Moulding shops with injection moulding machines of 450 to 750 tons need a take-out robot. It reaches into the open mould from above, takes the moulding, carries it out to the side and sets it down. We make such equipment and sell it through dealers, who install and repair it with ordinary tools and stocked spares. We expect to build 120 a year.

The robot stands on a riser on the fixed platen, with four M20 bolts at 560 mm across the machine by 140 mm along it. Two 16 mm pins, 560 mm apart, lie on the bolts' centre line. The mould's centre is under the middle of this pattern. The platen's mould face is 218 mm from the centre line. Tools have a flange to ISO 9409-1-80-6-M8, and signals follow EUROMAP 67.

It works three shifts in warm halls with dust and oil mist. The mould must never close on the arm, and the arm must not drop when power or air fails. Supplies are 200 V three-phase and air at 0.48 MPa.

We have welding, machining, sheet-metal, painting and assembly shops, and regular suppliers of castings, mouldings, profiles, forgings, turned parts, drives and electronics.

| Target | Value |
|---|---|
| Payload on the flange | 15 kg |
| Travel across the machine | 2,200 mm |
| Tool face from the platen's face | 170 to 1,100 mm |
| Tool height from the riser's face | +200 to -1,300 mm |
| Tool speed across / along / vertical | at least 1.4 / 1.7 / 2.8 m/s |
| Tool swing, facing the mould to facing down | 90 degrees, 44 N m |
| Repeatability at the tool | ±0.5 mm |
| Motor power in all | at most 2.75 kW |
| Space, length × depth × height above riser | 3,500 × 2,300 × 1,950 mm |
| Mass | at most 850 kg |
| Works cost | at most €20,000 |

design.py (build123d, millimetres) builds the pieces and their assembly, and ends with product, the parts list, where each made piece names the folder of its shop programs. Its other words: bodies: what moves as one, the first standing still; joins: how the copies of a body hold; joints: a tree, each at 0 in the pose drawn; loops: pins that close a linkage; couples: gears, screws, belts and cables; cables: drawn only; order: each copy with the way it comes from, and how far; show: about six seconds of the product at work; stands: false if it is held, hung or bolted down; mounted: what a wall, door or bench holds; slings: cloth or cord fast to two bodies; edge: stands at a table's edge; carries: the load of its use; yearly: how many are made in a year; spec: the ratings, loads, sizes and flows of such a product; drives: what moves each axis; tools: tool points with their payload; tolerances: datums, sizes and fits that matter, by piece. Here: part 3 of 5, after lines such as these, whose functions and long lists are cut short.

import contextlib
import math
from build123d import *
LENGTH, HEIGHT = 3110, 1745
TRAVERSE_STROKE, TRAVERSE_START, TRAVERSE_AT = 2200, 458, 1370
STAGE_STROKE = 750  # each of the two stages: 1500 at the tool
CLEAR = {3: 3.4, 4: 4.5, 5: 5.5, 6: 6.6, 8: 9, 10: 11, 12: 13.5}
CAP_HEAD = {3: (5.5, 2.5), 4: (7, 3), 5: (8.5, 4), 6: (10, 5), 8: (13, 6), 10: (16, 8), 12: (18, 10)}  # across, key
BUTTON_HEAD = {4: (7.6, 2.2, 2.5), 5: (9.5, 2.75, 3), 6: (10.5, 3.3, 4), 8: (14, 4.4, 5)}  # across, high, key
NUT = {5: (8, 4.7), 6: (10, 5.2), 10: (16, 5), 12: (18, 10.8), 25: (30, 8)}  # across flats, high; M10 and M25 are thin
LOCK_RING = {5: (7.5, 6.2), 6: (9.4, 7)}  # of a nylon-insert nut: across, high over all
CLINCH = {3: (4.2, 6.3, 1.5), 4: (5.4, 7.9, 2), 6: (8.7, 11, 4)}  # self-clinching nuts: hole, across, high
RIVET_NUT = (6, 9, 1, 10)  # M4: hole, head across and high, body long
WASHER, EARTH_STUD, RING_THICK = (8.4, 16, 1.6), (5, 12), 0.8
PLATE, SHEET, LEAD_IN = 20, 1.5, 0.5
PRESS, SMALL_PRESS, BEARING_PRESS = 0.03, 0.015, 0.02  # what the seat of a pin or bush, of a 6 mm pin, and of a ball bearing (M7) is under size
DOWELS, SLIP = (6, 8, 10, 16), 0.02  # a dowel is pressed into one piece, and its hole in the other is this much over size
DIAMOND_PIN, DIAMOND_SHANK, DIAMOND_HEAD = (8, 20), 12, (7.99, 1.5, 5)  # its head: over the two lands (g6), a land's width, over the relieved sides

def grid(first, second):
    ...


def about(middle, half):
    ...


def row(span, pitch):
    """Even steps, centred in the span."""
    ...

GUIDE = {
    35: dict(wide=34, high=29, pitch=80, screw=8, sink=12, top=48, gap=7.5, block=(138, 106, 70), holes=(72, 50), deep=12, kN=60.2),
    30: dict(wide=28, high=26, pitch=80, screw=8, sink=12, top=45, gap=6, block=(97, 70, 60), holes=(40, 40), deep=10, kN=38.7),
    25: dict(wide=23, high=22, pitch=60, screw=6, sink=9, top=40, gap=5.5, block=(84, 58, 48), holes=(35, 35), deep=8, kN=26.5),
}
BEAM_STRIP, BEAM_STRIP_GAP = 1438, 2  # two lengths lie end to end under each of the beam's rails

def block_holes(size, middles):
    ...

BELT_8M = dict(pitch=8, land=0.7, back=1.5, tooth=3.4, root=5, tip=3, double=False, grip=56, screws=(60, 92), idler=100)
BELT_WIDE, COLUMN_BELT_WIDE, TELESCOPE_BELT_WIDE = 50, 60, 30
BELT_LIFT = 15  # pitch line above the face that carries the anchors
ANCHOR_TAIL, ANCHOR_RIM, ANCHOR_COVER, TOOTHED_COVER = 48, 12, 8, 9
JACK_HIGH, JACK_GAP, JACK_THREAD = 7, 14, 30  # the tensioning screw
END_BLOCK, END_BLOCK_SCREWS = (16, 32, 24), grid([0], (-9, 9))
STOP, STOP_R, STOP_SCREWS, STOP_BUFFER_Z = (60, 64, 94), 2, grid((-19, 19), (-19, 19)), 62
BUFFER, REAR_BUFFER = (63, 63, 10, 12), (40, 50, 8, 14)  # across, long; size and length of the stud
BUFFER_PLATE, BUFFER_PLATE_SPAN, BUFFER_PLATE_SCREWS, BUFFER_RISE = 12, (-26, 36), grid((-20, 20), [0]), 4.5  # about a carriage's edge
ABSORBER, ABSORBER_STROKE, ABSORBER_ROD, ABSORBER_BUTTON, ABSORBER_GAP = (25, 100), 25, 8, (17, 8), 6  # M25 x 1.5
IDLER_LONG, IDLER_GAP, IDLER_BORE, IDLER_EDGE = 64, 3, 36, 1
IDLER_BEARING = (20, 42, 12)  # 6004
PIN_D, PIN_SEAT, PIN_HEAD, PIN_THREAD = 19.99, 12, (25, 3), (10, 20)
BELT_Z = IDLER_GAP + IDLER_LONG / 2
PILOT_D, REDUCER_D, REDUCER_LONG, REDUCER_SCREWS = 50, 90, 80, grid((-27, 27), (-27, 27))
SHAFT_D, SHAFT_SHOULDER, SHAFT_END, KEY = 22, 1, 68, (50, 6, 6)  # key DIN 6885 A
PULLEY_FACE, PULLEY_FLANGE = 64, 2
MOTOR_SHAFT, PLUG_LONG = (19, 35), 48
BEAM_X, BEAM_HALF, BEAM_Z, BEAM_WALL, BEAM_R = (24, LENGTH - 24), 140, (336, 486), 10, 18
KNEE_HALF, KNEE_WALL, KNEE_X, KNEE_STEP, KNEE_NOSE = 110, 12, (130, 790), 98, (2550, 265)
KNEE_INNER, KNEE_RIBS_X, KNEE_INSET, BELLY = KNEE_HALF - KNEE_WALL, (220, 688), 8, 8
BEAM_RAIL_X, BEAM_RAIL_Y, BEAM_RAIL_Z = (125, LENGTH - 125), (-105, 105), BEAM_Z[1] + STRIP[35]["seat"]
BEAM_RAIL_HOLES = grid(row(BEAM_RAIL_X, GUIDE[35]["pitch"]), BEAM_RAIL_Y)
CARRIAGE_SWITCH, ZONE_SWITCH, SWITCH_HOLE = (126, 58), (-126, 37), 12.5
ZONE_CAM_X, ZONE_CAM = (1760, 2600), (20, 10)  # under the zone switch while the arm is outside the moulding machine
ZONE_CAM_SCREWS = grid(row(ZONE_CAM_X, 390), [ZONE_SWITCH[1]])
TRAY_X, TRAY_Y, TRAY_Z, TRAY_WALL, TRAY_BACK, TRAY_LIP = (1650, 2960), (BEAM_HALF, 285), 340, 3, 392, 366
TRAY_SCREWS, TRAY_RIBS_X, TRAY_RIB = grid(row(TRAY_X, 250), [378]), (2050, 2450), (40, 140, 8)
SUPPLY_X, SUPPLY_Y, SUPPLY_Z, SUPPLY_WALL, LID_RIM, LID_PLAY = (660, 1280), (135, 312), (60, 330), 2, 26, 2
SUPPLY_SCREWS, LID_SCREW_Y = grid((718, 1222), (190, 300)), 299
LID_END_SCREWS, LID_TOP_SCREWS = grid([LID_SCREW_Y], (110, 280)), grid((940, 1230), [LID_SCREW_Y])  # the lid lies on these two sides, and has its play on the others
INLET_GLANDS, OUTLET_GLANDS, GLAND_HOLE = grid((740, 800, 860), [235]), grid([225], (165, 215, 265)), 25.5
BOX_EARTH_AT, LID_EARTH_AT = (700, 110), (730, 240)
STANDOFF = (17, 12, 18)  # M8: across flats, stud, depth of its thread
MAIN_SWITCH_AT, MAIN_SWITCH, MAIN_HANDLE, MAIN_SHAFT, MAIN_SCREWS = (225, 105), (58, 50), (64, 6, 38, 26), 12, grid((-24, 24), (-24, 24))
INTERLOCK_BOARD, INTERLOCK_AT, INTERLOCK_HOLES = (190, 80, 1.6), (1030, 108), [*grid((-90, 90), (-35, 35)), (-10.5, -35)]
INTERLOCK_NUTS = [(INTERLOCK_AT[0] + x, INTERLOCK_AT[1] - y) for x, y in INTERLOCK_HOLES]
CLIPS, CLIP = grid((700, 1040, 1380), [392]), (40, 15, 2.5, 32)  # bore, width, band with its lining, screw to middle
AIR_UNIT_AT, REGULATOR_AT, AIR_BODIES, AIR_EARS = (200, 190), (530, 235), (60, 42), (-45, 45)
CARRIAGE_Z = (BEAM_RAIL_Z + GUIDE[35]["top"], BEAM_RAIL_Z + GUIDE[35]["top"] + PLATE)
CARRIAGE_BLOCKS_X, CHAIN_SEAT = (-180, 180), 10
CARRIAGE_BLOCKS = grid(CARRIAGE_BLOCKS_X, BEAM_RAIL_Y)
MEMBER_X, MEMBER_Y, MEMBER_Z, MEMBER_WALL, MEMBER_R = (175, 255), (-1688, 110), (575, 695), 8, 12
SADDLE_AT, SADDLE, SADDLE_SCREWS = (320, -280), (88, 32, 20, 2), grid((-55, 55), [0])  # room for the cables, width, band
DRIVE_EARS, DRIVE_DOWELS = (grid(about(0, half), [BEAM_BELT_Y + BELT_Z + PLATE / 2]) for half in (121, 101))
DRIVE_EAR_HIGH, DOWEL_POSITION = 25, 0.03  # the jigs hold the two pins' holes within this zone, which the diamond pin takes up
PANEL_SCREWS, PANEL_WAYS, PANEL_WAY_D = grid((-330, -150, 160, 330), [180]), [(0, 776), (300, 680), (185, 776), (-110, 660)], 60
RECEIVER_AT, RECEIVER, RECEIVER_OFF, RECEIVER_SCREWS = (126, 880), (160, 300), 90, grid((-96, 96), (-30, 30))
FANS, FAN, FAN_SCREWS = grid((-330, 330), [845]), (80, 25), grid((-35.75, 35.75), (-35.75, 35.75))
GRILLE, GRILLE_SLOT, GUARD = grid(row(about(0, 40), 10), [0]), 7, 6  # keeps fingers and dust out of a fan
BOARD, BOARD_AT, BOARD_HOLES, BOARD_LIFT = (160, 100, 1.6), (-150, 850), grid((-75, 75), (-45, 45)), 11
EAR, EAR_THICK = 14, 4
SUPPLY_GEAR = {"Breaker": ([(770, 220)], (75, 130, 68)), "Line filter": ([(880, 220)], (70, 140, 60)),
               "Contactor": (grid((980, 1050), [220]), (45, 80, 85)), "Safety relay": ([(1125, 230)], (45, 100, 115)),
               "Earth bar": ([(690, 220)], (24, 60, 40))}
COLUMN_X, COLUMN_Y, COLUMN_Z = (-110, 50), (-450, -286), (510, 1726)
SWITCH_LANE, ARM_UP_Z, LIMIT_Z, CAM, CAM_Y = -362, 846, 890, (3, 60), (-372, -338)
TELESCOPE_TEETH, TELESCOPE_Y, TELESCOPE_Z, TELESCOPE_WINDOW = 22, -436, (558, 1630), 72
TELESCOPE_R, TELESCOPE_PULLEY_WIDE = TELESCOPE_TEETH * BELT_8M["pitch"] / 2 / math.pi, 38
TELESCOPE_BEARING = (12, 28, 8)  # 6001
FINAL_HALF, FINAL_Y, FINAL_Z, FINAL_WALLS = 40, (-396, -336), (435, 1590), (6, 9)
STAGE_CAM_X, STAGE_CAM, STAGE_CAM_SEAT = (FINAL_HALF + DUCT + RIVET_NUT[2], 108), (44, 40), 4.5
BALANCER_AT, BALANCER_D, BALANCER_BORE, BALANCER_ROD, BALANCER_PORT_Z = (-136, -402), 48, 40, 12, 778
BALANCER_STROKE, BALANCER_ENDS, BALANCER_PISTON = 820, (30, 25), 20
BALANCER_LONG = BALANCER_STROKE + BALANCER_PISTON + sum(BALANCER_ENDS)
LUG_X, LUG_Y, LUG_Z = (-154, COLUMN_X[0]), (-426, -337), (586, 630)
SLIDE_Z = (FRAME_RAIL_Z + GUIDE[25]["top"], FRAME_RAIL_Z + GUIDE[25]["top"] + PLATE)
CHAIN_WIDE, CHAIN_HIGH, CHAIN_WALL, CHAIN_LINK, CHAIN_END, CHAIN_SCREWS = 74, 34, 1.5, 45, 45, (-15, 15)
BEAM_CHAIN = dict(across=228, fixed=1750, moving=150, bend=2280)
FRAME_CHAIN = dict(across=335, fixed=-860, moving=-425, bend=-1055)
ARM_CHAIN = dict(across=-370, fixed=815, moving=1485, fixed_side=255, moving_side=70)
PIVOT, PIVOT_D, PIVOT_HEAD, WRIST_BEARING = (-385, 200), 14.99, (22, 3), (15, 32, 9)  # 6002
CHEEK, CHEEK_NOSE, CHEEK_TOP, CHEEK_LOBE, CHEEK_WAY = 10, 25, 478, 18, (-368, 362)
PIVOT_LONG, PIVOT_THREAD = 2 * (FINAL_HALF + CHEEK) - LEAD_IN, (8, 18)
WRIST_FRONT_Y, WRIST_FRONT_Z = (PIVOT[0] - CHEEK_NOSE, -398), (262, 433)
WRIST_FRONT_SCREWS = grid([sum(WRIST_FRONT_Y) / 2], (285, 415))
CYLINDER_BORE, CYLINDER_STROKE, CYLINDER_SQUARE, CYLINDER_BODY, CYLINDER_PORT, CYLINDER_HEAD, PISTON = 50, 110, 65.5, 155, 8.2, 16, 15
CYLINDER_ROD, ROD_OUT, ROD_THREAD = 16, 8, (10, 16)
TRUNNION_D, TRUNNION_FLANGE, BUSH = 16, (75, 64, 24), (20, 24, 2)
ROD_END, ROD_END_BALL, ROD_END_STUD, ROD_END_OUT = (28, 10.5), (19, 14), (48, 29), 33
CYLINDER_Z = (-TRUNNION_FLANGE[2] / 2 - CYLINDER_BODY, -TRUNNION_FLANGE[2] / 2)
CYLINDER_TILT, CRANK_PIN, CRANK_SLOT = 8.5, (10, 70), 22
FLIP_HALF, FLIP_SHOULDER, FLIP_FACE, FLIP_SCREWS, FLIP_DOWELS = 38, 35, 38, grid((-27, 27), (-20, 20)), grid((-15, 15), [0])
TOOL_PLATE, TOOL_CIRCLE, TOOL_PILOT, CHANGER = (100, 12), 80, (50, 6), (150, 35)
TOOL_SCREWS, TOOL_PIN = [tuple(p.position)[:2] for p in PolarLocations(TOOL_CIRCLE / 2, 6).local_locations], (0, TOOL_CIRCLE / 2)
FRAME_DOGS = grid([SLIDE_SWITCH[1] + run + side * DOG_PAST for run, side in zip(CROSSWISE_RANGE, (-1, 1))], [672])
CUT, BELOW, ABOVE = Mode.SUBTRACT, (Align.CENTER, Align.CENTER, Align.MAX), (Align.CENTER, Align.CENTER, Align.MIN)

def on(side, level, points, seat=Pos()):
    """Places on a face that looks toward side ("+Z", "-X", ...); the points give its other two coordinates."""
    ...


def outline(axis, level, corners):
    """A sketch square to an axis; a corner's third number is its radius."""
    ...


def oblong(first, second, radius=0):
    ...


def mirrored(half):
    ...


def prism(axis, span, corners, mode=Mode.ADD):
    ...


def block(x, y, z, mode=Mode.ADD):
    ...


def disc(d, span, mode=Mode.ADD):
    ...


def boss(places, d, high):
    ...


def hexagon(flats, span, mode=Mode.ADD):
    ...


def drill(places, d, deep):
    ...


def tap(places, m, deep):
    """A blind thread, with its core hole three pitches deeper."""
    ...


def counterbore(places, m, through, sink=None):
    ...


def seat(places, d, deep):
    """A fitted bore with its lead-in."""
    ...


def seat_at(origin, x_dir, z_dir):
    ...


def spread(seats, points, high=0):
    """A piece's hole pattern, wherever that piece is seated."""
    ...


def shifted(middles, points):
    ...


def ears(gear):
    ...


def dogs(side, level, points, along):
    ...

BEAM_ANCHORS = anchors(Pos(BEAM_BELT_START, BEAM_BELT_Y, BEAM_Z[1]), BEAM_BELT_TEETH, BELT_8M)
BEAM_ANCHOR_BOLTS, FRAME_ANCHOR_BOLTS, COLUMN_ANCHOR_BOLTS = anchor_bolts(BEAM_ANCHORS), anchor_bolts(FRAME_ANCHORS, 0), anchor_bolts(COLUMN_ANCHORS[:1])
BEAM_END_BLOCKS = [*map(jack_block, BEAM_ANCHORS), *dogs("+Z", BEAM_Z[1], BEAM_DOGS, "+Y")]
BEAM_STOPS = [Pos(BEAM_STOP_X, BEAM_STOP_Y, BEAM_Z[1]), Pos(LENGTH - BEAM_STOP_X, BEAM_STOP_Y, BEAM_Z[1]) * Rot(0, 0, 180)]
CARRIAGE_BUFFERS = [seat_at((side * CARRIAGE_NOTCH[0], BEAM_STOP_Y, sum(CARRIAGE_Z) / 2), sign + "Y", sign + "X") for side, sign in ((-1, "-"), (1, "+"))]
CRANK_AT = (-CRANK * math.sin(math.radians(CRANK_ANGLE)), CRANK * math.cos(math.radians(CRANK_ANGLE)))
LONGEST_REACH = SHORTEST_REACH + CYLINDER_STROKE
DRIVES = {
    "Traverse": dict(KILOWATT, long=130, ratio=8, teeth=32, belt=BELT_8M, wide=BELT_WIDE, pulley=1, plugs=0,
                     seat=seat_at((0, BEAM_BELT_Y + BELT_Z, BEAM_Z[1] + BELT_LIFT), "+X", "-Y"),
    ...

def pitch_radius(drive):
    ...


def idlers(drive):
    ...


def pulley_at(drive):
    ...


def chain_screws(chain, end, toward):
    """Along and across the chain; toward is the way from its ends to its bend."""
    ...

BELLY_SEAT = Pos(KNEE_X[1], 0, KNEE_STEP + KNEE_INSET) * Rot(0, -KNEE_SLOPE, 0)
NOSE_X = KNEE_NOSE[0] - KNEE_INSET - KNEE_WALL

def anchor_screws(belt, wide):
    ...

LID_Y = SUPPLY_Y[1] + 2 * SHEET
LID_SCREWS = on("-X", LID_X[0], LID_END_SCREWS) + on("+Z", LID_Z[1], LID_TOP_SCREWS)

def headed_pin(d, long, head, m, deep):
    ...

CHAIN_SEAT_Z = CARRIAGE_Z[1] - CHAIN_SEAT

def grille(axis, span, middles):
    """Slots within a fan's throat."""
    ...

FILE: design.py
def make_wrist_front():
    with BuildPart() as plate:
        block(about(0, FINAL_HALF), WRIST_FRONT_Y, WRIST_FRONT_Z)
        tap(on("+X", FINAL_HALF, WRIST_FRONT_SCREWS) + on("-X", -FINAL_HALF, WRIST_FRONT_SCREWS), 5, 12)
    return plate.part


FLIP_SLOT, FLIP_SLOT_Z = oblong(about(0, CRANK_SLOT / 2), (-98, 44), 10.5), (-72, -24)  # for the rod's eye


def make_flip_block():
    with BuildPart() as flip:
        prism("X", about(0, FLIP_HALF), [(32, FLIP_FACE), (-32, FLIP_FACE), (-84, -42, 10), (-64, -70, 10), (28, -16, 20)])
        prism("Z", FLIP_SLOT_Z, FLIP_SLOT, CUT)
        seat(on("+X", FLIP_HALF, [(0, 0)]), WRIST_BEARING[1] - BEARING_PRESS, FLIP_HALF + FLIP_SHOULDER)  # one bore for both bearings
        drill(on("+X", FLIP_HALF, [(0, 0)]), 24, 2 * FLIP_HALF)
        drill(on("+X", FLIP_HALF, [CRANK_AT]), CRANK_PIN[0] - PRESS, 2 * FLIP_HALF)
        tap(on("+Z", FLIP_FACE, FLIP_SCREWS), 6, 14)
        drill(on("+Z", FLIP_FACE, FLIP_DOWELS), 6 - SMALL_PRESS, 12)
    return flip.part


def make_tool_plate():
    """The tool flange, ISO 9409-1-80-6-M8."""
    top = FLIP_FACE + TOOL_PLATE[1]
    with BuildPart() as plate:
        prism("Z", (FLIP_FACE, top), oblong(about(0, TOOL_PLATE[0] / 2), about(0, TOOL_PLATE[0] / 2), 5))
        seat(on("+Z", top, [(0, 0)]), *TOOL_PILOT)
        counterbore(on("+Z", top, FLIP_SCREWS), 6, TOOL_PLATE[1])
        drill(on("+Z", top, FLIP_DOWELS), 6 + SLIP, TOOL_PLATE[1])
        drill(on("+Z", top, TOOL_SCREWS), 8, TOOL_PLATE[1])
        drill(on("+Z", top, [TOOL_PIN]), 8 - PRESS, TOOL_PLATE[1])
    return plate.part


def make_wrist_pivot():
    return headed_pin(PIVOT_D, PIVOT_LONG, PIVOT_HEAD, *PIVOT_THREAD)


# ================================================================ bought parts
def cap_screw(m, long):
    with BuildPart() as screw:
        disc(m, (-long, 0))
        disc(CAP_HEAD[m][0], (0, m))
        chamfer(screw.edges().filter_by(GeomType.CIRCLE).group_by(Axis.Z)[-1], m / 10)
        hexagon(CAP_HEAD[m][1], (m * 0.45, m), CUT)
    return screw.part


def button_screw(m, long):
    across, high, key = BUTTON_HEAD[m]
    with BuildPart() as screw:
        disc(m, (-long, 0))
        Cone(across / 2, key * 0.7, high, align=ABOVE)
        disc(across, (0, high / 4))
        hexagon(key, (high / 3, high), CUT)
    return screw.part


def nut(m):
    with BuildPart() as part:
        hexagon(NUT[m][0], (0, NUT[m][1]))
        disc(m, (0, NUT[m][1]), CUT)
    return part.part


def lock_nut(m):
    with BuildPart() as part:
        add(nut(m))
        add(ring(m, *LOCK_RING[m]))
    return part.part


def clinch_nut(m):
    """z = 0 lies on the sheet."""
    hole, across, high = CLINCH[m]
    with BuildPart() as part:
        disc(across, (0, high))
        disc(hole, (-0.9, 0))
        disc(m, (-0.9, high), CUT)
    return part.part


def make_rivet_nut():
    """z = 0 lies on the sheet."""
    hole, across, high, long = RIVET_NUT
    with BuildPart() as part:
        disc(across, (0, high))
        disc(hole, (-long, 0))
        disc(4, (-long, high), CUT)
        disc(4.7, (-long / 2, high), CUT)
    return part.part


def make_box_spacer():
    flats, stud, deep = STANDOFF
    with BuildPart() as spacer:
        hexagon(flats, (0, SUPPLY_Y[0] - KNEE_HALF))
        disc(8, (-stud, 0))
        drill(on("+Z", SUPPLY_Y[0] - KNEE_HALF, [(0, 0)]), 8, deep)
    return spacer.part


def make_earth_stud():
    with BuildPart() as stud:
        disc(EARTH_STUD[0], (0, EARTH_STUD[1]))
        chamfer(stud.edges().group_by(Axis.Z)[-1], 0.6)
    return stud.part


RING_END, RING_BARREL = 12, 4


def make_ring_terminal():
    with BuildPart() as terminal:
        disc(9.5, (0, RING_THICK))
        block((0, 8), about(0, 1.7), (0, RING_THICK))
        boss(on("+X", 6.5, [(0, RING_BARREL / 2 + 0.1)]), RING_BARREL, RING_END - 6.5)
        disc(5.3, (0, RING_THICK), CUT)
    return terminal.part


def ring(bore, d, long):
    with BuildPart() as part:
        disc(d, (0, long))
        disc(bore, (0, long), CUT)
    return part.part


def dowel(d, long):
    with BuildPart() as pin:
        disc(d + 0.01, (0, long))  # m6
        chamfer(pin.edges().filter_by(GeomType.CIRCLE), LEAD_IN)
    return pin.part


def make_diamond_pin():
    """Its head bears with two lands on y, and is relieved along x."""
    (d, long), (head, land, narrow) = DIAMOND_PIN, DIAMOND_HEAD
    with BuildPart() as pin:
        disc(d + 0.01, (0, DIAMOND_SHANK))  # m6
        disc(head, (DIAMOND_SHANK, long))
        rims = pin.edges().filter_by(GeomType.CIRCLE).group_by(Axis.Z)
        chamfer(rims[0] + rims[-1], LEAD_IN)
        for side in (-1, 1):
            prism("Z", (DIAMOND_SHANK, long), [(side * x, y) for x, y in ((land / 2, -d / 2), (narrow / 2, 0), (land / 2, d / 2), (d, d / 2), (d, -d / 2))], CUT)
    return pin.part


def inner_ring(bearing):
    bore, d, wide = bearing
    return ring(bore, bore + 0.32 * (d - bore), wide)


def outer_ring(bearing):
    """With balls and seals, which stand back from the rings' faces."""
    bore, d, wide = bearing
    with BuildPart() as part:
        disc(d, (0, wide))
        disc(bore + 0.32 * (d - bore) + 0.1, (0, wide), CUT)
        drill(on("+Z", wide, [(0, 0)]) + on("-Z", 0, [(0, 0)]), d - 0.25 * (d - bore), 0.3)
    return part.part


def rail_section(size, play):
    half, high = GUIDE[size]["wide"] / 2 + play, GUIDE[size]["high"]
    waist = half - 0.14 * GUIDE[size]["wide"]
    return mirrored([(half, -play), (half, 0.45 * high), (waist, 0.58 * high), (waist, 0.68 * high), (half, 0.8 * high), (half, high + play)])


def rail(size, span):
    guide, half = GUIDE[size], (span[1] - span[0]) / 2
    with BuildPart() as bar:
        prism("X", (-half, half), rail_section(size, 0))
        counterbore(on("+Z", guide["high"], grid(row((-half, half), guide["pitch"]), [0])), guide["screw"], guide["high"], guide["sink"])
    return bar.part


def guide_block(size):
    guide = GUIDE[size]
    over_caps, steel, wide = guide["block"]
    with BuildPart() as part:
        block(about(0, steel / 2), about(0, wide / 2), (guide["gap"], guide["top"]))
        block(about(0, over_caps / 2), about(0, wide / 2 - 1), (guide["gap"], guide["top"] - 2))
        prism("X", about(0, over_caps), rail_section(size, 0.1), CUT)
        drill(on("+Z", guide["top"], block_holes(size, [(0, 0)])), guide["screw"], guide["deep"])
    return part.part


def buffer(d, long, m, stud):
    with BuildPart() as part:
        disc(d, (0, long))
        fillet(part.edges().group_by(Axis.Z)[-1], d / 5)
        disc(m, (-stud, 0))
    return part.part


ABSORBER_TIP, ABSORBER_PISTON = ABSORBER_STROKE + ABSORBER_BUTTON[1], (-20, -12)


def make_shock_absorber():
    """z = 0 is the front of its threaded body."""
    with BuildPart() as body:
        disc(ABSORBER[0], (-ABSORBER[1], 0))
        disc(ABSORBER_ROD + 0.1, (ABSORBER_PISTON[1], 0), CUT)
        disc(ABSORBER_BUTTON[0] + 0.1, (ABSORBER_PISTON[0] - ABSORBER_STROKE - 1, ABSORBER_PISTON[1]), CUT)
    return body.part


def make_absorber_rod():
    with BuildPart() as rod:
        disc(ABSORBER_BUTTON[0], ABSORBER_PISTON)
        disc(ABSORBER_ROD, (ABSORBER_PISTON[1], ABSORBER_STROKE))
        disc(ABSORBER_BUTTON[0], (ABSORBER_STROKE, ABSORBER_TIP))
    return rod.part


def tooth(belt, base, toward, play=0):
    """A tooth's corners, along the belt and from its pitch line."""
    root, tip, top = belt["root"] / 2 + play, belt["tip"] / 2 + play, base + toward * (belt["tooth"] + play)
    return [(-root, base), (-tip, top), (tip, top), (root, base)]


def standing_belt(belt, wide, teeth):
    """The run between the anchors."""
    start, land = ANCHOR_TAIL, belt["land"]
    end, back = start + teeth * belt["pitch"], land if belt["double"] else belt["back"]
    middles = [start + (k + 0.5) * belt["pitch"] for k in range(teeth)]
    under = [(x + a, b) for x in middles for a, b in tooth(belt, -land, -1)]
    over = [(x + a, b) for x in middles for a, b in tooth(belt, land, 1)] if belt["double"] else []
    with BuildPart() as run:
        prism("Y", about(0, wide / 2), [(a, BELT_LIFT + b) for a, b in [(start, -land), *under, (end, -land), (end, back), *over[::-1], (start, back)]])
    return run.part


def bight_arcs(drive):
    """For each wheel: its centre, its radius at the pitch line (+ to the left), and the belt's heading before and after it."""
    belt, wheels = drive["belt"], []
    for k, (x, y, side) in enumerate(drive["wheels"]):
        wheels.append((x, y, side * (pitch_radius(drive) if k == drive["pulley"] else belt["idler"] / 2 + (belt["back"] if side > 0 else belt["land"] + belt["tooth"]))))
    headings = [math.atan2(b[1] - a[1], b[0] - a[0]) - math.asin((b[2] - a[2]) / math.dist(a[:2], b[:2])) for a, b in zip(wheels, wheels[1:])]
    return [(*wheel, before, before + math.copysign((math.copysign(1, wheel[2]) * (after - before)) % math.tau, wheel[2]))
            for wheel, before, after in zip(wheels, [0, *headings], [*headings, 0])]


def on_arc(arc, heading, left=0):
    return Vector(arc[0] + (arc[2] - left) * math.sin(heading), arc[1] - (arc[2] - left) * math.cos(heading))


def belt_teeth(drive, standing):
    """Of the whole belt: those of the standing run, and what the way round idlers and pulley adds."""
    arcs = bight_arcs(drive)
    way_round = sum((arc[4] - arc[3]) * arc[2] for arc in arcs) + sum((on_arc(b, b[3]) - on_arc(a, a[4])).length for a, b in zip(arcs, arcs[1:]))
    return standing + round((way_round - arcs[-1][0] + arcs[0][0]) / drive["belt"]["pitch"])


def bight(drive):
    belt, arcs = drive["belt"], bight_arcs(drive)
    stretches = []  # length, first heading, and the arc, or the start of a straight
    for arc, following in zip(arcs, [*arcs[1:], None]):
        stretches.append(((arc[4] - arc[3]) * arc[2], arc[3], arc))
        if following:
            stretches.append(((on_arc(following, following[3]) - on_arc(arc, arc[4])).length, arc[4], on_arc(arc, arc[4])))
    teeth, along = [], sum(s[0] for s in stretches[:2 * drive["pulley"]]) % belt["pitch"]
    for long, heading, shape in stretches:
        while along < long:
            turned = heading + along / shape[2] if isinstance(shape, tuple) else heading
            place = on_arc(shape, turned) if isinstance(shape, tuple) else shape + Vector(math.cos(heading), math.sin(heading)) * along
            teeth += [Location(place, (0, 0, math.degrees(turned)))] * (place.Y > 12)
            along += belt["pitch"]
        along -= long
    with BuildPart() as loop:
        with BuildSketch(Plane.XY.offset(BELT_Z - drive["wide"] / 2)):
            with BuildLine():
                for left in (belt["back"], -belt["land"]):
                    for arc, following in zip(arcs, [*arcs[1:], None]):
                        ThreePointArc(*[on_arc(arc, h, left) for h in (arc[3], (arc[3] + arc[4]) / 2, arc[4])])
                        if following:
                            Line(on_arc(arc, arc[4], left), on_arc(following, following[3], left))
                for arc, heading in ((arcs[0], arcs[0][3]), (arcs[-1], arcs[-1][4])):
                    Line(on_arc(arc, heading, belt["back"]), on_arc(arc, heading, -belt["land"]))
            make_face()
            with Locations(*teeth):
                Polygon(*tooth(dict(belt, tooth=belt["tooth"] + 0.3), -belt["land"] + 0.3, -1), align=None)
            with Locations((arcs[0][0], 0)):
                Rectangle(400, 2 * belt["back"] + 1, mode=CUT)
        extrude(amount=drive["wide"])
    return loop.part


def toothed_wheel(belt, teeth, face, span):
    """Teeth between two flanges, with a gap on +y."""
    radius = teeth * belt["pitch"] / 2 / math.pi
    disc(2 * (radius - belt["land"]), face)
    gap = outline("Z", face[0], [(a, radius + b) for a, b in [(-belt["root"] / 2 - 0.3, 0), *tooth(belt, -belt["land"], -1, 0.3), (belt["root"] / 2 + 0.3, 0)]])
    extrude([gap.rotate(Axis.Z, 360 * k / teeth).face() for k in range(teeth)], amount=face[1] - face[0], dir=(0, 0, 1), mode=CUT)
    disc(2 * radius + 6, (span[0], face[0]))
    disc(2 * radius + 6, (face[1], span[1]))


PULLEY_Z = (SHAFT_SHOULDER, SHAFT_SHOULDER + PULLEY_FACE + 2 * PULLEY_FLANGE)
KEY_SEAT = SHAFT_D / 2 - 3.5


def drive_pulley(drive):
    with BuildPart() as pulley:
        toothed_wheel(drive["belt"], drive["teeth"], about(BELT_Z, PULLEY_FACE / 2), PULLEY_Z)
        disc(SHAFT_D, PULLEY_Z, CUT)
        block((0, KEY_SEAT + KEY[2] + 0.3), about(0, KEY[1] / 2), PULLEY_Z, CUT)
    return pulley.part


def key_shape(mode=Mode.ADD):
    prism("X", (KEY_SEAT, KEY_SEAT + KEY[2]), oblong(about(0, KEY[1] / 2), about(BELT_Z, KEY[0] / 2), KEY[1] / 2 - 0.1), mode)


def make_key():
    with BuildPart() as key:
        key_shape()
    return key.part


def motor_screws(drive):
    return grid(about(0, drive["pitch"] / 2), about(0, drive["pitch"] / 2))


# reducers and motors: z = 0 is the drive plate's belt side
MOTOR_FACE, MOTOR_FLANGE, GEAR_ROOM = -PLATE - REDUCER_LONG, 12, (-62, -28)

def reducer(drive):
    half = drive["flange"] / 2
    with BuildPart() as case:
        disc(PILOT_D - 0.02, (-PLATE, -PLATE + 8))
        disc(REDUCER_D, (MOTOR_FACE + 30, -PLATE))
        prism("Z", (MOTOR_FACE, MOTOR_FACE + 30), oblong(about(0, half), about(0, half), 8))
        disc(30.1, (MOTOR_FACE, 0), CUT)
        disc(60.1, about(sum(GEAR_ROOM) / 2, 17.1), CUT)
        disc(36.1, (MOTOR_FACE, GEAR_ROOM[0]), CUT)
        disc(drive["pilot"], (MOTOR_FACE, MOTOR_FACE + 4), CUT)
        drill(on("+Z", -PLATE, REDUCER_SCREWS), 6, 10)
        drill(on("-Z", MOTOR_FACE, motor_screws(drive)), drive["m"], 16)
    return case.part


def make_reducer_output():
    with BuildPart() as shaft:
        disc(60, GEAR_ROOM)  # the planet carrier
        disc(30, (GEAR_ROOM[1], SHAFT_SHOULDER))
        disc(SHAFT_D, (SHAFT_SHOULDER, SHAFT_END))
        drill(on("-Z", GEAR_ROOM[0], [(0, 0)]), 14.1, 24)
        drill(on("+Z", SHAFT_END, [(0, 0)]), 8, 20)
        key_shape(CUT)
    return shaft.part


def make_reducer_input():
    with BuildPart() as hub:
        disc(36, (MOTOR_FACE + 5, GEAR_ROOM[0] - 0.1))
        disc(14, (GEAR_ROOM[0] - 0.1, GEAR_ROOM[0] + 23))  # the sun wheel
        disc(MOTOR_SHAFT[0], (MOTOR_FACE, MOTOR_FACE + MOTOR_SHAFT[1]), CUT)
    return hub.part


def rotor_span(drive):
    return MOTOR_FACE - drive["long"] + 55, MOTOR_FACE - 20


def motor_plugs(drive):
    """Power and encoder sockets."""
    return [Rot(0, 0, drive["plugs"]) * place for place in on("+Y", drive["flange"] / 2 - 14, grid([0], (MOTOR_FACE - drive["long"] + 50, MOTOR_FACE - drive["long"] + 16)))]


def motor(drive):
    half, end, (low, high) = drive["flange"] / 2, MOTOR_FACE - drive["long"], rotor_span(drive)
    corner = drive["pitch"] - half - drive["m"] * 1.4
    with BuildPart() as case:
        disc(drive["pilot"] - 0.02, (MOTOR_FACE, MOTOR_FACE + 3))
        prism("Z", (MOTOR_FACE - MOTOR_FLANGE, MOTOR_FACE), oblong(about(0, half), about(0, half), 6))
        prism("Z", (end + 32, MOTOR_FACE - MOTOR_FLANGE), mirrored([(corner, -half), (half, -corner), (half, corner), (corner, half)]))
        disc(drive["flange"] - 8, (end, end + 32))  # encoder
        fillet(case.edges().group_by(Axis.Z)[0], 8)
        boss(motor_plugs(drive), 24, PLUG_LONG)
        disc(MOTOR_SHAFT[0] + 0.1, (end + 12, MOTOR_FACE + 3), CUT)
        disc(half + 0.6, (low - 0.1, high + 0.1), CUT)
        drill(on("+Z", MOTOR_FACE, motor_screws(drive)), CLEAR[drive["m"]], MOTOR_FLANGE)
    return case.part


def rotor(drive):
    with BuildPart() as shaft:
        disc(MOTOR_SHAFT[0], (MOTOR_FACE - drive["long"] + 13, MOTOR_FACE + MOTOR_SHAFT[1]))
        disc(drive["flange"] / 2, rotor_span(drive))
    return shaft.part


def make_telescope_pulley():
    half = TELESCOPE_PULLEY_WIDE / 2
    with BuildPart() as pulley:
        toothed_wheel(BELT_8M, TELESCOPE_TEETH, about(0, half - PULLEY_FLANGE), about(0, half))
        disc(24, about(0, half), CUT)
        seat(on("+Z", half, [(0, 0)]) + on("-Z", -half, [(0, 0)]), TELESCOPE_BEARING[1] - BEARING_PRESS, TELESCOPE_BEARING[2])
    return pulley.part


def make_telescope_belt():
    span, half = TELESCOPE_Z[1] - TELESCOPE_Z[0], TELESCOPE_BELT_WIDE / 2
    with BuildPart() as belt:
        with BuildSketch(Plane.YZ.offset(-half)):
            with Locations((TELESCOPE_Y, sum(TELESCOPE_Z) / 2)):
                SlotCenterToCenter(span, 2 * (TELESCOPE_R + BELT_8M["back"]), rotation=90)
                SlotCenterToCenter(span, 2 * (TELESCOPE_R - BELT_8M["land"]), rotation=90, mode=CUT)
        extrude(amount=2 * half)
    return belt.part


SHOULDER_LONG = 90


def make_shoulder_screw():
    with BuildPart() as screw:
        disc(18, (0, 9))
        disc(TELESCOPE_BEARING[0] - 0.02, (-SHOULDER_LONG, 0))
        disc(10, (-SHOULDER_LONG - 16, -SHOULDER_LONG))
        hexagon(6, (4, 9), CUT)
    return screw.part


def cable_chain(span, fixed, moving, fixed_outside, moving_outside):
    """Two runs, span apart, that reach back from a bend about the origin toward -x; the fixed run lies on -y.
    Each end link has its floor on the outside or the inside of the loop."""
    radius, half, wide = span / 2, CHAIN_HIGH / 2, CHAIN_WIDE / 2
    count = round(math.pi * radius / CHAIN_LINK)
    joints = [Pos(-k * CHAIN_LINK, side * radius) * Rot(0, 0, 90 + 90 * side) for side, long in ((-1, fixed), (1, moving)) for k in range(1, int((long - CHAIN_END - 15) // CHAIN_LINK) + 1)]
    joints += [Rot(0, 0, 180 * k / count) * Pos(0, -radius) for k in range(count + 1)]
    with BuildPart() as chain:
        for inset, mode in ((0, Mode.ADD), (CHAIN_WALL, CUT)):
            with BuildSketch(Plane.XY.offset(inset - wide)):
                with Locations((-LENGTH / 2, 0)):
                    SlotCenterToCenter(LENGTH, span + 2 * (half - inset))
                    SlotCenterToCenter(LENGTH, span - 2 * (half - inset), mode=CUT)
                for side, long in ((-1, fixed), (1, moving)):
                    with Locations((-long, side * span / 2)):
                        Rectangle(2 * LENGTH, span, align=(Align.MAX, Align.CENTER), mode=CUT)
            extrude(amount=2 * (wide - inset), mode=mode)
        with Locations(*joints):
            Box(18, CHAIN_HIGH + 4, CHAIN_WIDE - 16, mode=CUT)  # between the cross bars
            with Locations((0, half), (0, -half)):
                Box(3, 16, CHAIN_WIDE, mode=CUT)  # between the links
        for side, long, outside in ((-1, fixed, fixed_outside), (1, moving, moving_outside)):
            floor = side * (radius + (half if outside else -half))
            block((-long, CHAIN_END - long), about(2 * side * radius - floor, CHAIN_WALL), about(0, wide - CHAIN_WALL), CUT)
            drill(on("+Y", floor + 2 * CHAIN_WALL, grid([CHAIN_END / 2 - long], CHAIN_SCREWS)), CLEAR[6], 4 * CHAIN_WALL)
    return chain.part


BEAM_CHAIN_Z = (TRAY_Z + TRAY_WALL + CHAIN_HIGH / 2, CHAIN_SEAT_Z + CHAIN_HIGH / 2)
FRAME_CHAIN_Z = (MEMBER_Z[0] + CHAIN_HIGH / 2, SLIDE_Z[0] - CHAIN_HIGH / 2)
ARM_CHAIN_X = (ARM_CHAIN["fixed_side"] + CHAIN_HIGH / 2, ARM_CHAIN["moving_side"] + CHAIN_HIGH / 2)
ARM_CHAIN_BEND = HEIGHT - (ARM_CHAIN_X[0] - ARM_CHAIN_X[1] + CHAIN_HIGH) / 2


def make_beam_chain():
    bend = BEAM_CHAIN["bend"]
    return cable_chain(BEAM_CHAIN_Z[1] - BEAM_CHAIN_Z[0], bend - BEAM_CHAIN["fixed"], bend - TRAVERSE_AT - BEAM_CHAIN["moving"], True, False)


def make_frame_chain():
    bend = FRAME_CHAIN["bend"]
    return cable_chain(FRAME_CHAIN_Z[1] - FRAME_CHAIN_Z[0], FRAME_CHAIN["fixed"] - bend, FRAME_CHAIN["moving"] - bend, True, True)


def make_arm_chain():
    return cable_chain(ARM_CHAIN_X[0] - ARM_CHAIN_X[1], ARM_CHAIN_BEND - ARM_CHAIN["fixed"], ARM_CHAIN_BEND - ARM_CHAIN["moving"], False, True)


def make_balancer():
    low, high = BALANCER_ENDS[0], BALANCER_LONG - BALANCER_ENDS[1]
    with BuildPart() as barrel:
        disc(BALANCER_D - 2, (0, BALANCER_LONG))
        disc(BALANCER_D, (0, low))
        disc(BALANCER_D, (high, BALANCER_LONG))
        disc(24, (-PLATE, 0))
        disc(BALANCER_BORE, (low, high), CUT)
        disc(BALANCER_ROD + 0.1, (-PLATE, low), CUT)
    return barrel.part


def make_balancer_rod():
    piston = BALANCER_ENDS[0] + (BALANCER_STROKE + STAGE_STROKE) / 2
    with BuildPart() as rod:
        disc(BALANCER_ROD, (LUG_Z[0] - SLIDE_Z[1] - 16, piston))
        disc(BALANCER_BORE - 0.1, (piston, piston + BALANCER_PISTON))
    return rod.part


def make_receiver():
    """z = 0 is the face of its two feet."""
    d, long = RECEIVER
    with BuildPart() as tank:
        for inset, mode in ((0, Mode.ADD), (2, CUT)):
            with BuildPart(mode=mode) as vessel:
                boss(on("+X", inset - long / 2, [(0, RECEIVER_OFF)]), d - 2 * inset, long - 2 * inset)
                fillet(vessel.edges().filter_by(GeomType.CIRCLE), 40 - inset)
        for x in {x for x, _ in RECEIVER_SCREWS}:
            block(about(x, 10), about(0, 40), (0, RECEIVER_OFF - d / 2 + 1))
        drill(on("-Z", 0, RECEIVER_SCREWS), 6, 10)
    return tank.part


CYLINDER_PORTS, ELBOW = grid([0], (CYLINDER_Z[0] + CYLINDER_PORT, CYLINDER_Z[1] - CYLINDER_PORT)), (14, 22)


def make_wrist_cylinder():
    (low, high), half, (across, wide, thick) = CYLINDER_Z, CYLINDER_SQUARE / 2, TRUNNION_FLANGE
    with BuildPart() as barrel:
        prism("Z", CYLINDER_Z, oblong(about(0, half), about(0, half), 8))
        prism("Z", about(0, thick / 2), oblong(about(0, across / 2), about(0, wide / 2), 8))
        boss(on("+X", 0, [(0, 0)]) + on("-X", 0, [(0, 0)]), TRUNNION_D - 0.04, across / 2 + TRUNNION_D)
        boss(on("-Y", -half, CYLINDER_PORTS), *ELBOW)  # flow controls
        for x, y in grid(about(0, half), (-9, 9)):
            block(about(x, 4.5), about(y, 2.5), CYLINDER_Z, CUT)  # grooves for the reed switches
        disc(CYLINDER_BORE, (low + CYLINDER_HEAD, low + CYLINDER_HEAD + PISTON + CYLINDER_STROKE), CUT)
        disc(CYLINDER_ROD + 0.1, (low, low + CYLINDER_HEAD), CUT)
    return barrel.part


def make_wrist_rod():
    """About the eye of its rod end."""
    piston = LONGEST_REACH + CYLINDER_Z[0] + CYLINDER_HEAD
    with BuildPart() as rod:
        disc(CYLINDER_ROD, (ROD_END_OUT, piston))
        disc(CYLINDER_BORE - 0.1, (piston, piston + PISTON))
        drill(on("-Z", ROD_END_OUT, [(0, 0)]), *ROD_THREAD)
    return rod.part


def make_rod_end():
    with BuildPart() as eye:
        for d, wide in (ROD_END, (ROD_END_BALL[0] - 6, ROD_END_BALL[1])):
            boss(on("+X", -wide / 2, [(0, 0)]), d, wide)
        disc(ROD_THREAD[0], (CRANK_PIN[0], ROD_END_STUD[0]))
        drill(on("+X", CRANK_SLOT, [(0, 0)]), CRANK_PIN[0] + 0.05, 2 * CRANK_SLOT)
    return eye.part


def make_bush():
    with BuildPart() as bush:
        disc(BUSH[0], (-CHEEK, 0))
        disc(BUSH[1], (0, BUSH[2]))
        disc(TRUNNION_D, (-CHEEK, BUSH[2]), CUT)
    return bush.part


CHANGER_PORTS, CHANGER_PORT_END = grid((-30, -10, 10, 30), [14]), 90


def make_tool_changer():
    d, high = CHANGER
    with BuildPart() as plate:
        disc(d - 16, (0, high - 10))
        disc(d, (high - 10, high))
        chamfer(plate.edges().group_by(Axis.Z)[-1], 2)
        block((45, 76), about(0, 42), (2, high - 10))  # couplings for air and signals
        boss(on("+X", 76, CHANGER_PORTS), 12, CHANGER_PORT_END - 76)
        disc(TOOL_PILOT[0] - 0.02, (1 - TOOL_PILOT[1], 0))
        disc(60, (high - 8, high), CUT)
        drill(on("-Z", 0, [TOOL_PIN]), 8 + SLIP, 10)
        counterbore(on("+Z", high, TOOL_SCREWS), 8, high, 15)
    return plate.part


SWITCH_LONG, SWITCH_GAP, SWITCH_NUT = 80, 2, (17, 4)
TRAVERSE_SWITCH_Z, SLIDE_SWITCH_Z = BEAM_Z[1] + END_BLOCK[2] + SWITCH_GAP, FRAME_DOGS[0][1] + END_BLOCK[0] / 2 + SWITCH_GAP
ZONE_SWITCH_Z = BEAM_Z[1] + ZONE_CAM[1] + SWITCH_GAP
ARM_UP_SWITCH = on("+X", STAGE_CAM_X[1] + SWITCH_GAP, [(sum(FINAL_Y) / 2, ARM_UP_Z)])[0]
COLUMN_SWITCH = on("-X", COLUMN_X[0] - CAM[0] - SWITCH_GAP, [(SWITCH_LANE, LIMIT_Z)])[0]


def make_proximity_switch():
    """M12; z = 0 is its sensing face."""
    with BuildPart() as switch:
        disc(12, (0, SWITCH_LONG))
    return switch.part


def make_switch_nut():
    with BuildPart() as part:
        hexagon(SWITCH_NUT[0], (0, SWITCH_NUT[1]))
        disc(12, (0, SWITCH_NUT[1]), CUT)
    return part.part


def control_gear(size, sockets=3):
    """A cased unit on a foot plate, with a row of sockets at the top and the bottom of its front."""
    wide, high, deep = size
    with BuildPart() as unit:
        block(about(0, wide / 2), about(0, high / 2 + EAR), (0, EAR_THICK))
        prism("Z", (EAR_THICK, deep - 10), oblong(about(0, wide / 2), about(0, high / 2), 2))
        with Locations((0, 0, deep - 10)), GridLocations(wide / sockets, high - 24, sockets, 2):
            Box(wide / sockets - 3, 16, 10, align=ABOVE)
        drill(on("+Z", EAR_THICK, grid([0], about(0, (high + EAR) / 2))), CLEAR[4], EAR_THICK)
    return unit.part


def make_main_switch():
    """It lies behind a wall whose inner face is z = 0."""
    wide, deep = MAIN_SWITCH
    with BuildPart() as body:
        prism("Z", (-deep, 0), oblong(about(0, wide / 2), about(0, wide / 2), 4))
        disc(MAIN_SHAFT - 6, (0, SUPPLY_WALL))
        drill(on("+Z", 0, MAIN_SCREWS), 4, 10)
    return body.part


def make_main_handle():
    wide, thick, d, high = MAIN_HANDLE
    with BuildPart() as handle:
        prism("Z", (0, thick), oblong(about(0, wide / 2), about(0, wide / 2), 4))
        disc(d, (thick, thick + 8))
        prism("Z", (thick + 8, thick + high), oblong(about(0, 5), about(0, d / 2 + 3), 4))
        drill(on("+X", 5, [(10, thick + 17)]), 8, 10)  # for a padlock
        drill(on("+Z", thick, MAIN_SCREWS), CLEAR[4], thick)
    return handle.part


def make_fan():
    with BuildPart() as fan:
        prism("Z", (0, FAN[1]), oblong(about(0, FAN[0] / 2), about(0, FAN[0] / 2), 4))
        disc(FAN[0] - 4, (0, FAN[1]), CUT)
        disc(32, (0, FAN[1]))
        with Locations((0, 0, FAN[1] / 2)), PolarLocations(26, 7), Locations(Rot(35, 0, 0)):
            Box(25, 18, 1.2)
        drill(on("+Z", FAN[1], FAN_SCREWS), CLEAR[4], FAN[1])
    return fan.part


def make_fan_guard():
    with BuildPart() as guard:
        prism("Z", (0, GUARD), oblong(about(0, FAN[0] / 2), about(0, FAN[0] / 2), 4))
        grille("Z", (0, GUARD), [(0, 0)])
        drill(on("+Z", GUARD, FAN_SCREWS), CLEAR[4], GUARD)
    return guard.part


def grommet(wall):
    with BuildPart() as part:
        disc(PANEL_WAY_D, (0, wall))
        for span in ((-2, 0), (wall, wall + 2)):
            disc(PANEL_WAY_D + 4, span)
        disc(PANEL_WAY_D - 10, (-2, wall + 2), CUT)
    return part.part


def make_cable_loop_clip():
    bore, wide, band, reach = CLIP
    middle = [(-reach, bore / 2 + band + 0.5)]
    with BuildPart() as clip:
        block((-reach, wide / 2), about(0, wide / 2), (0, band))
        boss(on("-Y", wide / 2, middle), bore + 2 * band, wide)
        drill(on("+Y", wide / 2, middle), bore, wide)
        drill(on("+Z", band, [(0, 0)]), CLEAR[6], band)
    return clip.part


def make_cable_saddle():
    room, high, wide, band = SADDLE
    half, end = room / 2, SADDLE_SCREWS[1][0] + 7
    with BuildPart() as saddle:
        prism("Y", about(0, wide / 2), mirrored([(half, high, 5), (half, 0), (end, 0), (end, band), (half + band, band), (half + band, high + band, 5 + band)]))
        drill(on("+Z", band, SADDLE_SCREWS), CLEAR[6], band)
    return saddle.part


def make_gland():
    with BuildPart() as gland:
        hexagon(30, (0, 6))
        disc(27, (6, 26))
        fillet(gland.edges().group_by(Axis.Z)[-1], 4)
        disc(25, (-10, 0))
        disc(17, (-10, 26), CUT)
    return gland.part


def make_gland_nut():
    with BuildPart() as part:
        hexagon(32, (0, 6))
        disc(25, (0, 6), CUT)
    return part.part


def air_unit(body, bowl):
    """A regulator with its knob up and its gauge to the rear, on a wall bracket; y = 0 is the wall."""
    middle = [(0, body / 2 + 12)]
    with BuildPart() as unit:
        block(about(0, AIR_EARS[1] + 9), (0, EAR_THICK), about(0, 15))
        block(about(0, 15), (EAR_THICK, 12), about(0, 15))
        prism("Z", about(0, body / 2 - 5), oblong(about(0, body / 2), (12, 12 + body), 8))
        boss(on("+Z", 0, middle), body * 0.8, body * 0.9)
        boss(on("+Z", 0, middle), body * 0.6, body * 1.4)
        boss(on("-Z", 0, middle), body * 0.85, body / 2 + bowl)
        boss(on("-Z", 0, middle), 12, body / 2 + bowl + 12)
        boss(on("+Y", 12 + body, [(0, 0)]), 42, 22)
        boss(on("+X", 0, [(middle[0][1], 0)]) + on("-X", 0, [(middle[0][1], 0)]), 18, body / 2 + 14)
        drill(on("+Y", EAR_THICK, grid(AIR_EARS, [0])), CLEAR[6], EAR_THICK)
    return unit.part


# ================================================================ assembly, step by step
# Screws without a lock nut go in with medium thread-locker.
PLACES, BODIES, JOINS, ORDER, FASTENERS = {}, {"beam": []}, [], [], {}
BENCH = [ORDER]
HOME, UP, DOWN = [Pos()], (0, 0, 1), (0, 0, -1)
FRONT, REAR, LEFT, RIGHT = (0, -1, 0), (0, 1, 0), (-1, 0, 0), (1, 0, 0)


def origin(body):
    return Pos() if body == "beam" else Pos(TRAVERSE_AT, 0, 0)


def normal(place):
    return tuple(round(v, 6) + 0 for v in Plane(place).z_dir)


def place(piece, body, places):
    """Records copies of a piece on a body, and gives their names."""
    known = PLACES.setdefault(piece, [])
    names = [f"{piece}-{len(known) + k + 1}" for k in range(len(places))]
    known += [origin(body) * p for p in places]
    BODIES.setdefault(body, []).extend(names)
    return names


def step(names, source=None, travel=None, **how):
    BENCH[-1].append({"put": names, **({"from": source, "travel": travel} if source else how)})
    return names


def put(piece, body, places, source, travel):
    """Fits copies from a direction; "out" and "in" mean along and against each one's own z."""
    names, ways = place(piece, body, places), {}
    for name, p in zip(names, places):
        ways.setdefault({"out": normal(p), "in": normal(p * Rot(180, 0, 0))}.get(source, source), []).append(name)
    for toward, batch in ways.items():
        step(batch, toward, travel)
    return names


def screw(m, long, body, places, kind="Screw", clear=1):
    FASTENERS[f"{kind} M{m}x{long}"] = {"bought": f"{'ISO4762' if kind == 'Screw' else 'ISO7380'} M{m}x{long}"}
    return put(f"{kind} M{m}x{long}", body, places, "out", long + clear)


def button(m, long, body, places):
    return screw(m, long, body, places, "Button screw")


def join(kind, first, second):
    JOINS.extend([a, b, kind] for a in first for b in second)


@contextlib.contextmanager
def bench(name, source=None, travel=None, **how):
    """What is put inside is built aside, and then fitted as one."""
    BENCH.append([])
    yield
    ORDER.append({"group": name, "steps": BENCH.pop()})
    step([f"@{name}"], source, travel, **how)


def fit_dowels(d, long, body, places, sunk, tight, clear=5):
    """Each goes so far under its place, and is pressed into the copy named tight."""
    FASTENERS[f"Dowel {d}x{long}"] = {"bought": f"ISO2338 {d}x{long}"}
    join("press", put(f"Dowel {d}x{long}", body, [p * Pos(0, 0, -sunk) for p in places], "out", sunk + clear), [tight])


def fit_diamond_pin(body, where, mate, tight):
    """Pressed in with its relieved side toward the round dowel or pilot at mate, so that it only keeps the other piece from turning."""
    turned = Plane(where.position, mate.position - where.position, normal(where)).location
    join("press", put("Diamond pin", body, [turned * Pos(0, 0, -DIAMOND_SHANK)], "out", DIAMOND_SHANK + 5), [tight])


def fit_rails(piece, size, body, seats, holes, long):
    put(piece, body, seats, "out", 40)
    screw(GUIDE[size]["screw"], long, body, [p * Pos(0, 0, GUIDE[size]["high"] - GUIDE[size]["sink"]) for p in holes])


def fit_end_blocks(body, seats):
    put("End block", body, seats, "out", 40)
    screw(6, 25, body, spread(seats, END_BLOCK_SCREWS, END_BLOCK[2] - 7))


def fit_stops(body, seats):
    put("Stop block", body, seats, "out", 30)
    screw(10, 100, body, spread(seats, STOP_SCREWS, STOP[2] - 11), clear=15)


def fit_buffers(piece, body, places, size):
    put(piece, body, places, "out", size[3] + 1)


def fit_buffer_plates(body, seats):
    put("Buffer plate", body, seats, "out", 20)
    screw(6, 20, body, spread(seats, BUFFER_PLATE_SCREWS, BUFFER_PLATE - 7), clear=8)


ABSORBERS = []


def fit_absorber(name, body, at, tip, holder_top):
    """It points up, and is locked by a nut on its holder."""
    where = Pos(*at, tip - ABSORBER_TIP)
    ABSORBERS.append((name, body, where, step(place("Shock absorber", body, [where]) + place("Absorber rod", name, [where]), UP, ABSORBER[1])))
    put("Absorber nut", body, [Pos(*at, holder_top) * Rot(0, 0, 90)], UP, tip - holder_top + 2)


def fit_anchors(piece, body, seats, bolts, long, belt):
    top = BELT_LIFT - belt["land"]
    put(piece, body, seats, "out", 6)
    put("Washer M8", body, [p * Pos(0, 0, top) for p in bolts], "out", 5)
    screw(8, long, body, [p * Pos(0, 0, top + WASHER[2]) for p in bolts])


def fit_belt(piece, body, seats, bolts):
    lift = BELT_LIFT + BELT_8M["back"]
    fit_anchors("Belt anchor", body, seats, bolts, 25, BELT_8M)
    step(place(piece, body, seats[:1]), in_place="threaded")
    put("Anchor cover", body, [s * Pos(0, 0, lift) for s in seats], "out", 10)
    screw(6, 20, body, spread(seats, anchor_screws(BELT_8M, BELT_WIDE), lift + ANCHOR_COVER))


def fit_jack(body, anchor_seat, behind, long):
    screw(6, long, body, on("-X", -behind, [(0, JACK_HIGH)], anchor_seat))


def fit_clinch_nuts(m, body, sheet, places):
    join("press", put(f"Clinch nut M{m}", body, places, "out", 5), sheet)


def fit_earth(body, sheet, where, thick):
    """A stud from the sheet's far face, with one ring on bare metal."""
    join("press", put("Earth stud", body, [where], "in", EARTH_STUD[1] + 1), sheet)
    put("Ring terminal", body, [where * Pos(0, 0, thick)], "out", EARTH_STUD[1])
    put("Lock nut M5", body, [where * Pos(0, 0, thick + RING_THICK)], "out", EARTH_STUD[1])


def fit_switch(piece, body, face, wall, thick=PLATE):
    """Clamped by its two nuts on a plate that begins wall behind its sensing face."""
    put(piece, body, [face], "out", wall + thick + 5)
    put("Switch nut", body, [face * Pos(0, 0, wall + thick)], "out", SWITCH_LONG - wall - thick + 2)
    put("Switch nut", body, [face * Pos(0, 0, wall - SWITCH_NUT[1])], "in", wall + 2)


def fit_bearing(name, wheel, wheel_body, pin_body, where, source, travel=20):
    outer, inner = place(f"{name} outer ring", wheel_body, [where]), place(f"{name} inner ring", pin_body, [where])
    step(outer + inner, normal(where if source == "out" else where * Rot(180, 0, 0)), travel)
    join("press", outer, wheel)


def fit_bearings(name, bearing, sleeve, wheel, wheel_body, pin_body, where, long):
    """One in each end of a wheel, with a sleeve between the inner rings."""
    fit_bearing(name, wheel, wheel_body, pin_body, where, "in")
    put(sleeve, pin_body, [where * Pos(0, 0, bearing[2])], "out", long)
    fit_bearing(name, wheel, wheel_body, pin_body, where * Pos(0, 0, long - bearing[2]), "out")


def fit_drive(axis, body):
    """Idlers, reducer and pulley on a drive plate."""
    drive, name = DRIVES[axis], axis.lower()
    seat_, out, back = drive["seat"], normal(drive["seat"]), normal(drive["seat"] * Rot(180, 0, 0))
    shaft = seat_ * Pos(*pulley_at(drive))
    turned = shaft * Rot(0, 0, math.degrees(bight_arcs(drive)[drive["pulley"]][3]))
    with bench(f"{name} reducer", back, 110):
        step(place(f"{axis} reducer", body, [shaft]) + place(f"{axis} reducer output", f"{name} pulley", [turned]) + place(f"{axis} reducer input", f"{name} rotor", [shaft]))
        put("Key", f"{name} pulley", [turned], tuple(Plane(turned).x_dir), 10)
    screw(6, 20, body, on("+Z", -7, REDUCER_SCREWS, shaft))
    put(f"{axis} pulley", f"{name} pulley", [turned], "out", 75)
    put("Shaft washer", f"{name} pulley", [turned * Pos(0, 0, PULLEY_Z[1])], "out", 10)
    screw(8, 20, f"{name} pulley", [turned * Pos(0, 0, PULLEY_Z[1] + 3)])
    for k, at in enumerate(idlers(drive)):
        axle, wheel_body = seat_ * Pos(*at), f"{name} idler {k + 1}"
        with bench(wheel_body, out, 20):
            wheel = step(place("Column idler" if axis == "Vertical" else "Idler", wheel_body, [axle * Pos(0, 0, IDLER_GAP)]))
            fit_bearings("Bearing 6004", IDLER_BEARING, "Idler sleeve", wheel, wheel_body, body, axle * Pos(0, 0, IDLER_GAP), IDLER_LONG)
            put("Idler pin", body, [axle * Pos(0, 0, LEAD_IN - PIN_SEAT)], "out", 90)
            put("Idler shim", body, [axle], "in", 20)
        screw(10, 25, body, on("-Z", -PLATE, [(0, 0)], axle), clear=32)
    step(place(f"{axis} belt bight", body, [seat_]), in_place="threaded")


def fit_motor(axis, body):
    drive, name = DRIVES[axis], axis.lower()
    shaft, back = drive["seat"] * Pos(*pulley_at(drive)), normal(drive["seat"] * Rot(180, 0, 0))
    step(place(f"{axis} motor", body, [shaft]) + place(f"{axis} rotor", f"{name} rotor", [shaft]), back, 45)
    screw(drive["m"], 25, body, on("-Z", MOTOR_FACE - MOTOR_FLANGE, motor_screws(drive), shaft))
    join("clamp", [f"{axis} reducer input-1"], [f"{axis} rotor-1"])


def fit_gear(gear, body, side, level):
    for piece, (points, size) in gear.items():
        seats = on(side, level, points)
        put(piece, body, seats, "out", 30)
        screw(4, 8, body, spread(seats, grid([0], about(0, (size[1] + EAR) / 2)), EAR_THICK))


def fit_board(piece, body, seat_, holes, long):
    put("Board spacer", body, spread([seat_], holes), "out", 20)
    put(piece, body, [seat_ * Pos(0, 0, BOARD_LIFT)], "out", 20)
    screw(3, long, body, spread([seat_], holes, BOARD_LIFT + BOARD[2]))


# ---- beam and knee: MAG fillet welds, then machined and painted
B = "beam"
beam = step(place("Beam", B, HOME))
ribs = put("Knee rib", B, [Pos(x, 0, 0) for x in KNEE_RIBS_X], DOWN, 50)
nose = put("Knee nose", B, [Pos(NOSE_X, 0, 0)], DOWN, 50)
sides = put("Knee front", B, [Pos(0, -KNEE_HALF, 0)], FRONT, 60) + put("Knee back", B, [Pos(0, KNEE_INNER, 0)], REAR, 60)
join("weld", ribs + nose + sides, beam)
join("weld", ribs + nose + put("Knee belly", B, [BELLY_SEAT], DOWN, 150) + put("Foot", B, HOME, DOWN, 50), sides)
join("weld", put("Beam strip", B, [Pos(x, y, BEAM_Z[1]) * Rot(0, 0, 180 * (y < 0)) for x, y in grid(about(LENGTH / 2, (BEAM_STRIP + BEAM_STRIP_GAP) / 2), BEAM_RAIL_Y)], UP, 20), beam)
fit_rails("Beam rail", 35, B, on("+Z", BEAM_RAIL_Z, grid([LENGTH / 2], BEAM_RAIL_Y)), on("+Z", BEAM_RAIL_Z, BEAM_RAIL_HOLES), 35)
for x in CARRIAGE_BLOCKS_X[::-1]:
    put("Guide block 35", "carriage", on("+Z", BEAM_RAIL_Z, grid([x], BEAM_RAIL_Y)), LEFT, TRAVERSE_AT + x)
fit_belt("Traverse belt", B, BEAM_ANCHORS, BEAM_ANCHOR_BOLTS)
fit_end_blocks(B, BEAM_END_BLOCKS)
for anchor_seat in BEAM_ANCHORS:
    fit_jack(B, anchor_seat, JACK_GAP + END_BLOCK[0], 45)
fit_stops(B, BEAM_STOPS)
put("Zone cam", B, HOME, UP, 20)
screw(5, 12, B, on("+Z", BEAM_Z[1] + ZONE_CAM[1] - 6, ZONE_CAM_SCREWS), clear=8)
with bench("tray", REAR, 50):
    tray = step(place("Chain tray", B, HOME))
    join("weld", tray, put("Tray rib", B, [Pos(x, sum(TRAY_Y) / 2, TRAY_Z) for x in TRAY_RIBS_X], DOWN, 20))
    fit_clinch_nuts(6, B, tray, on("-Z", TRAY_Z, chain_screws(BEAM_CHAIN, "fixed", 1)))
screw(6, 12, B, on("+Y", TRAY_Y[0] + TRAY_WALL, TRAY_SCREWS))

# ---- supply box and air service
put("Box spacer", B, on("+Y", KNEE_HALF, SUPPLY_SCREWS), "out", 60)
BOX_EARTH, LID_EARTH = dogs("+Y", SUPPLY_Y[0], [BOX_EARTH_AT], "+Z")[0], dogs("-Y", LID_Y, [LID_EARTH_AT], "+Z")[0]
with bench("supply box", REAR, 60):
    supply_box = step(place("Supply box", B, HOME))
    fit_clinch_nuts(4, B, supply_box, on("-Y", SUPPLY_Y[0], ears(SUPPLY_GEAR)) + on("+X", SUPPLY_X[0] + SUPPLY_WALL, LID_END_SCREWS) + on("-Z", SUPPLY_Z[1] - SUPPLY_WALL, LID_TOP_SCREWS))
    fit_clinch_nuts(3, B, supply_box, on("-Y", SUPPLY_Y[0], INTERLOCK_NUTS))
    fit_earth(B, supply_box, BOX_EARTH, SUPPLY_WALL)
screw(8, 16, B, on("+Y", SUPPLY_Y[0] + SUPPLY_WALL, SUPPLY_SCREWS))
INTERLOCK, ISOLATOR = on("+Y", SUPPLY_Y[0] + SUPPLY_WALL, [INTERLOCK_AT])[0], on("+X", SUPPLY_X[1], [MAIN_SWITCH_AT])[0]
fit_board("Interlock board", B, INTERLOCK, INTERLOCK_HOLES, 16)
put("Main switch", B, [ISOLATOR * Pos(0, 0, -SUPPLY_WALL)], "in", 10)
put("Main handle", B, [ISOLATOR], "out", 10)
button(4, 16, B, on("+Z", MAIN_HANDLE[1], MAIN_SCREWS, ISOLATOR))
fit_gear(SUPPLY_GEAR, B, "+Y", SUPPLY_Y[0] + SUPPLY_WALL)
GLANDS = on("-Z", SUPPLY_Z[0], INLET_GLANDS) + on("+X", SUPPLY_X[1], OUTLET_GLANDS)
put("Gland", B, GLANDS, "out", 15)
put("Gland nut", B, [p * Pos(0, 0, -SUPPLY_WALL - 6) for p in GLANDS], "in", 12)
with bench("supply lid", REAR, 40):
    fit_earth(B, step(place("Supply lid", B, HOME)), LID_EARTH, SHEET)
button(4, 8, B, LID_SCREWS)
for piece, (x, z) in (("Filter regulator", AIR_UNIT_AT), ("Balancer regulator", REGULATOR_AT)):
    put(piece, B, [Pos(x, KNEE_HALF, z)], REAR, 60)
    screw(6, 12, B, on("+Y", KNEE_HALF + EAR_THICK, shifted([(x, z)], grid(AIR_EARS, [0]))))
put("Cable loop clip", B, dogs("+Y", BEAM_HALF, CLIPS, "+Z"), REAR, 50)
screw(6, 12, B, on("+Y", BEAM_HALF + CLIP[2], CLIPS))

# ---- traverse carriage and its drive
B = "carriage"
with bench("traverse carriage", UP, 60):
    step(place("Traverse carriage", B, HOME))
    for piece, at, z in (("Proximity switch", CARRIAGE_SWITCH, TRAVERSE_SWITCH_Z), ("Safety switch", ZONE_SWITCH, ZONE_SWITCH_Z)):
        fit_switch(piece, B, Pos(*at, z), CARRIAGE_Z[0] - z)
    round_seat, diamond_seat = on("+Z", CARRIAGE_Z[1], DRIVE_DOWELS)
    fit_dowels(8, 40, B, [round_seat], 18, "Traverse carriage-1")
    fit_diamond_pin(B, diamond_seat, round_seat, "Traverse carriage-1")
    fit_buffer_plates(B, CARRIAGE_BUFFERS)
    fit_buffers("Buffer", B, spread(CARRIAGE_BUFFERS, [(0, BUFFER_RISE)], BUFFER_PLATE), BUFFER)
screw(8, 20, B, on("+Z", CARRIAGE_Z[1] - 9, block_holes(35, CARRIAGE_BLOCKS)))
with bench("traverse drive", UP, 80):
    step(place("Traverse drive plate", B, HOME))
    fit_drive("Traverse", B)
    fit_motor("Traverse", B)

screw(10, 40, B, on("+Z", CARRIAGE_Z[1] + DRIVE_EAR_HIGH, DRIVE_EARS))
step(place("Beam chain", "beam", [seat_at((BEAM_CHAIN["bend"], BEAM_CHAIN["across"], sum(BEAM_CHAIN_Z) / 2), "+X", "-Y")]), in_place="threaded")
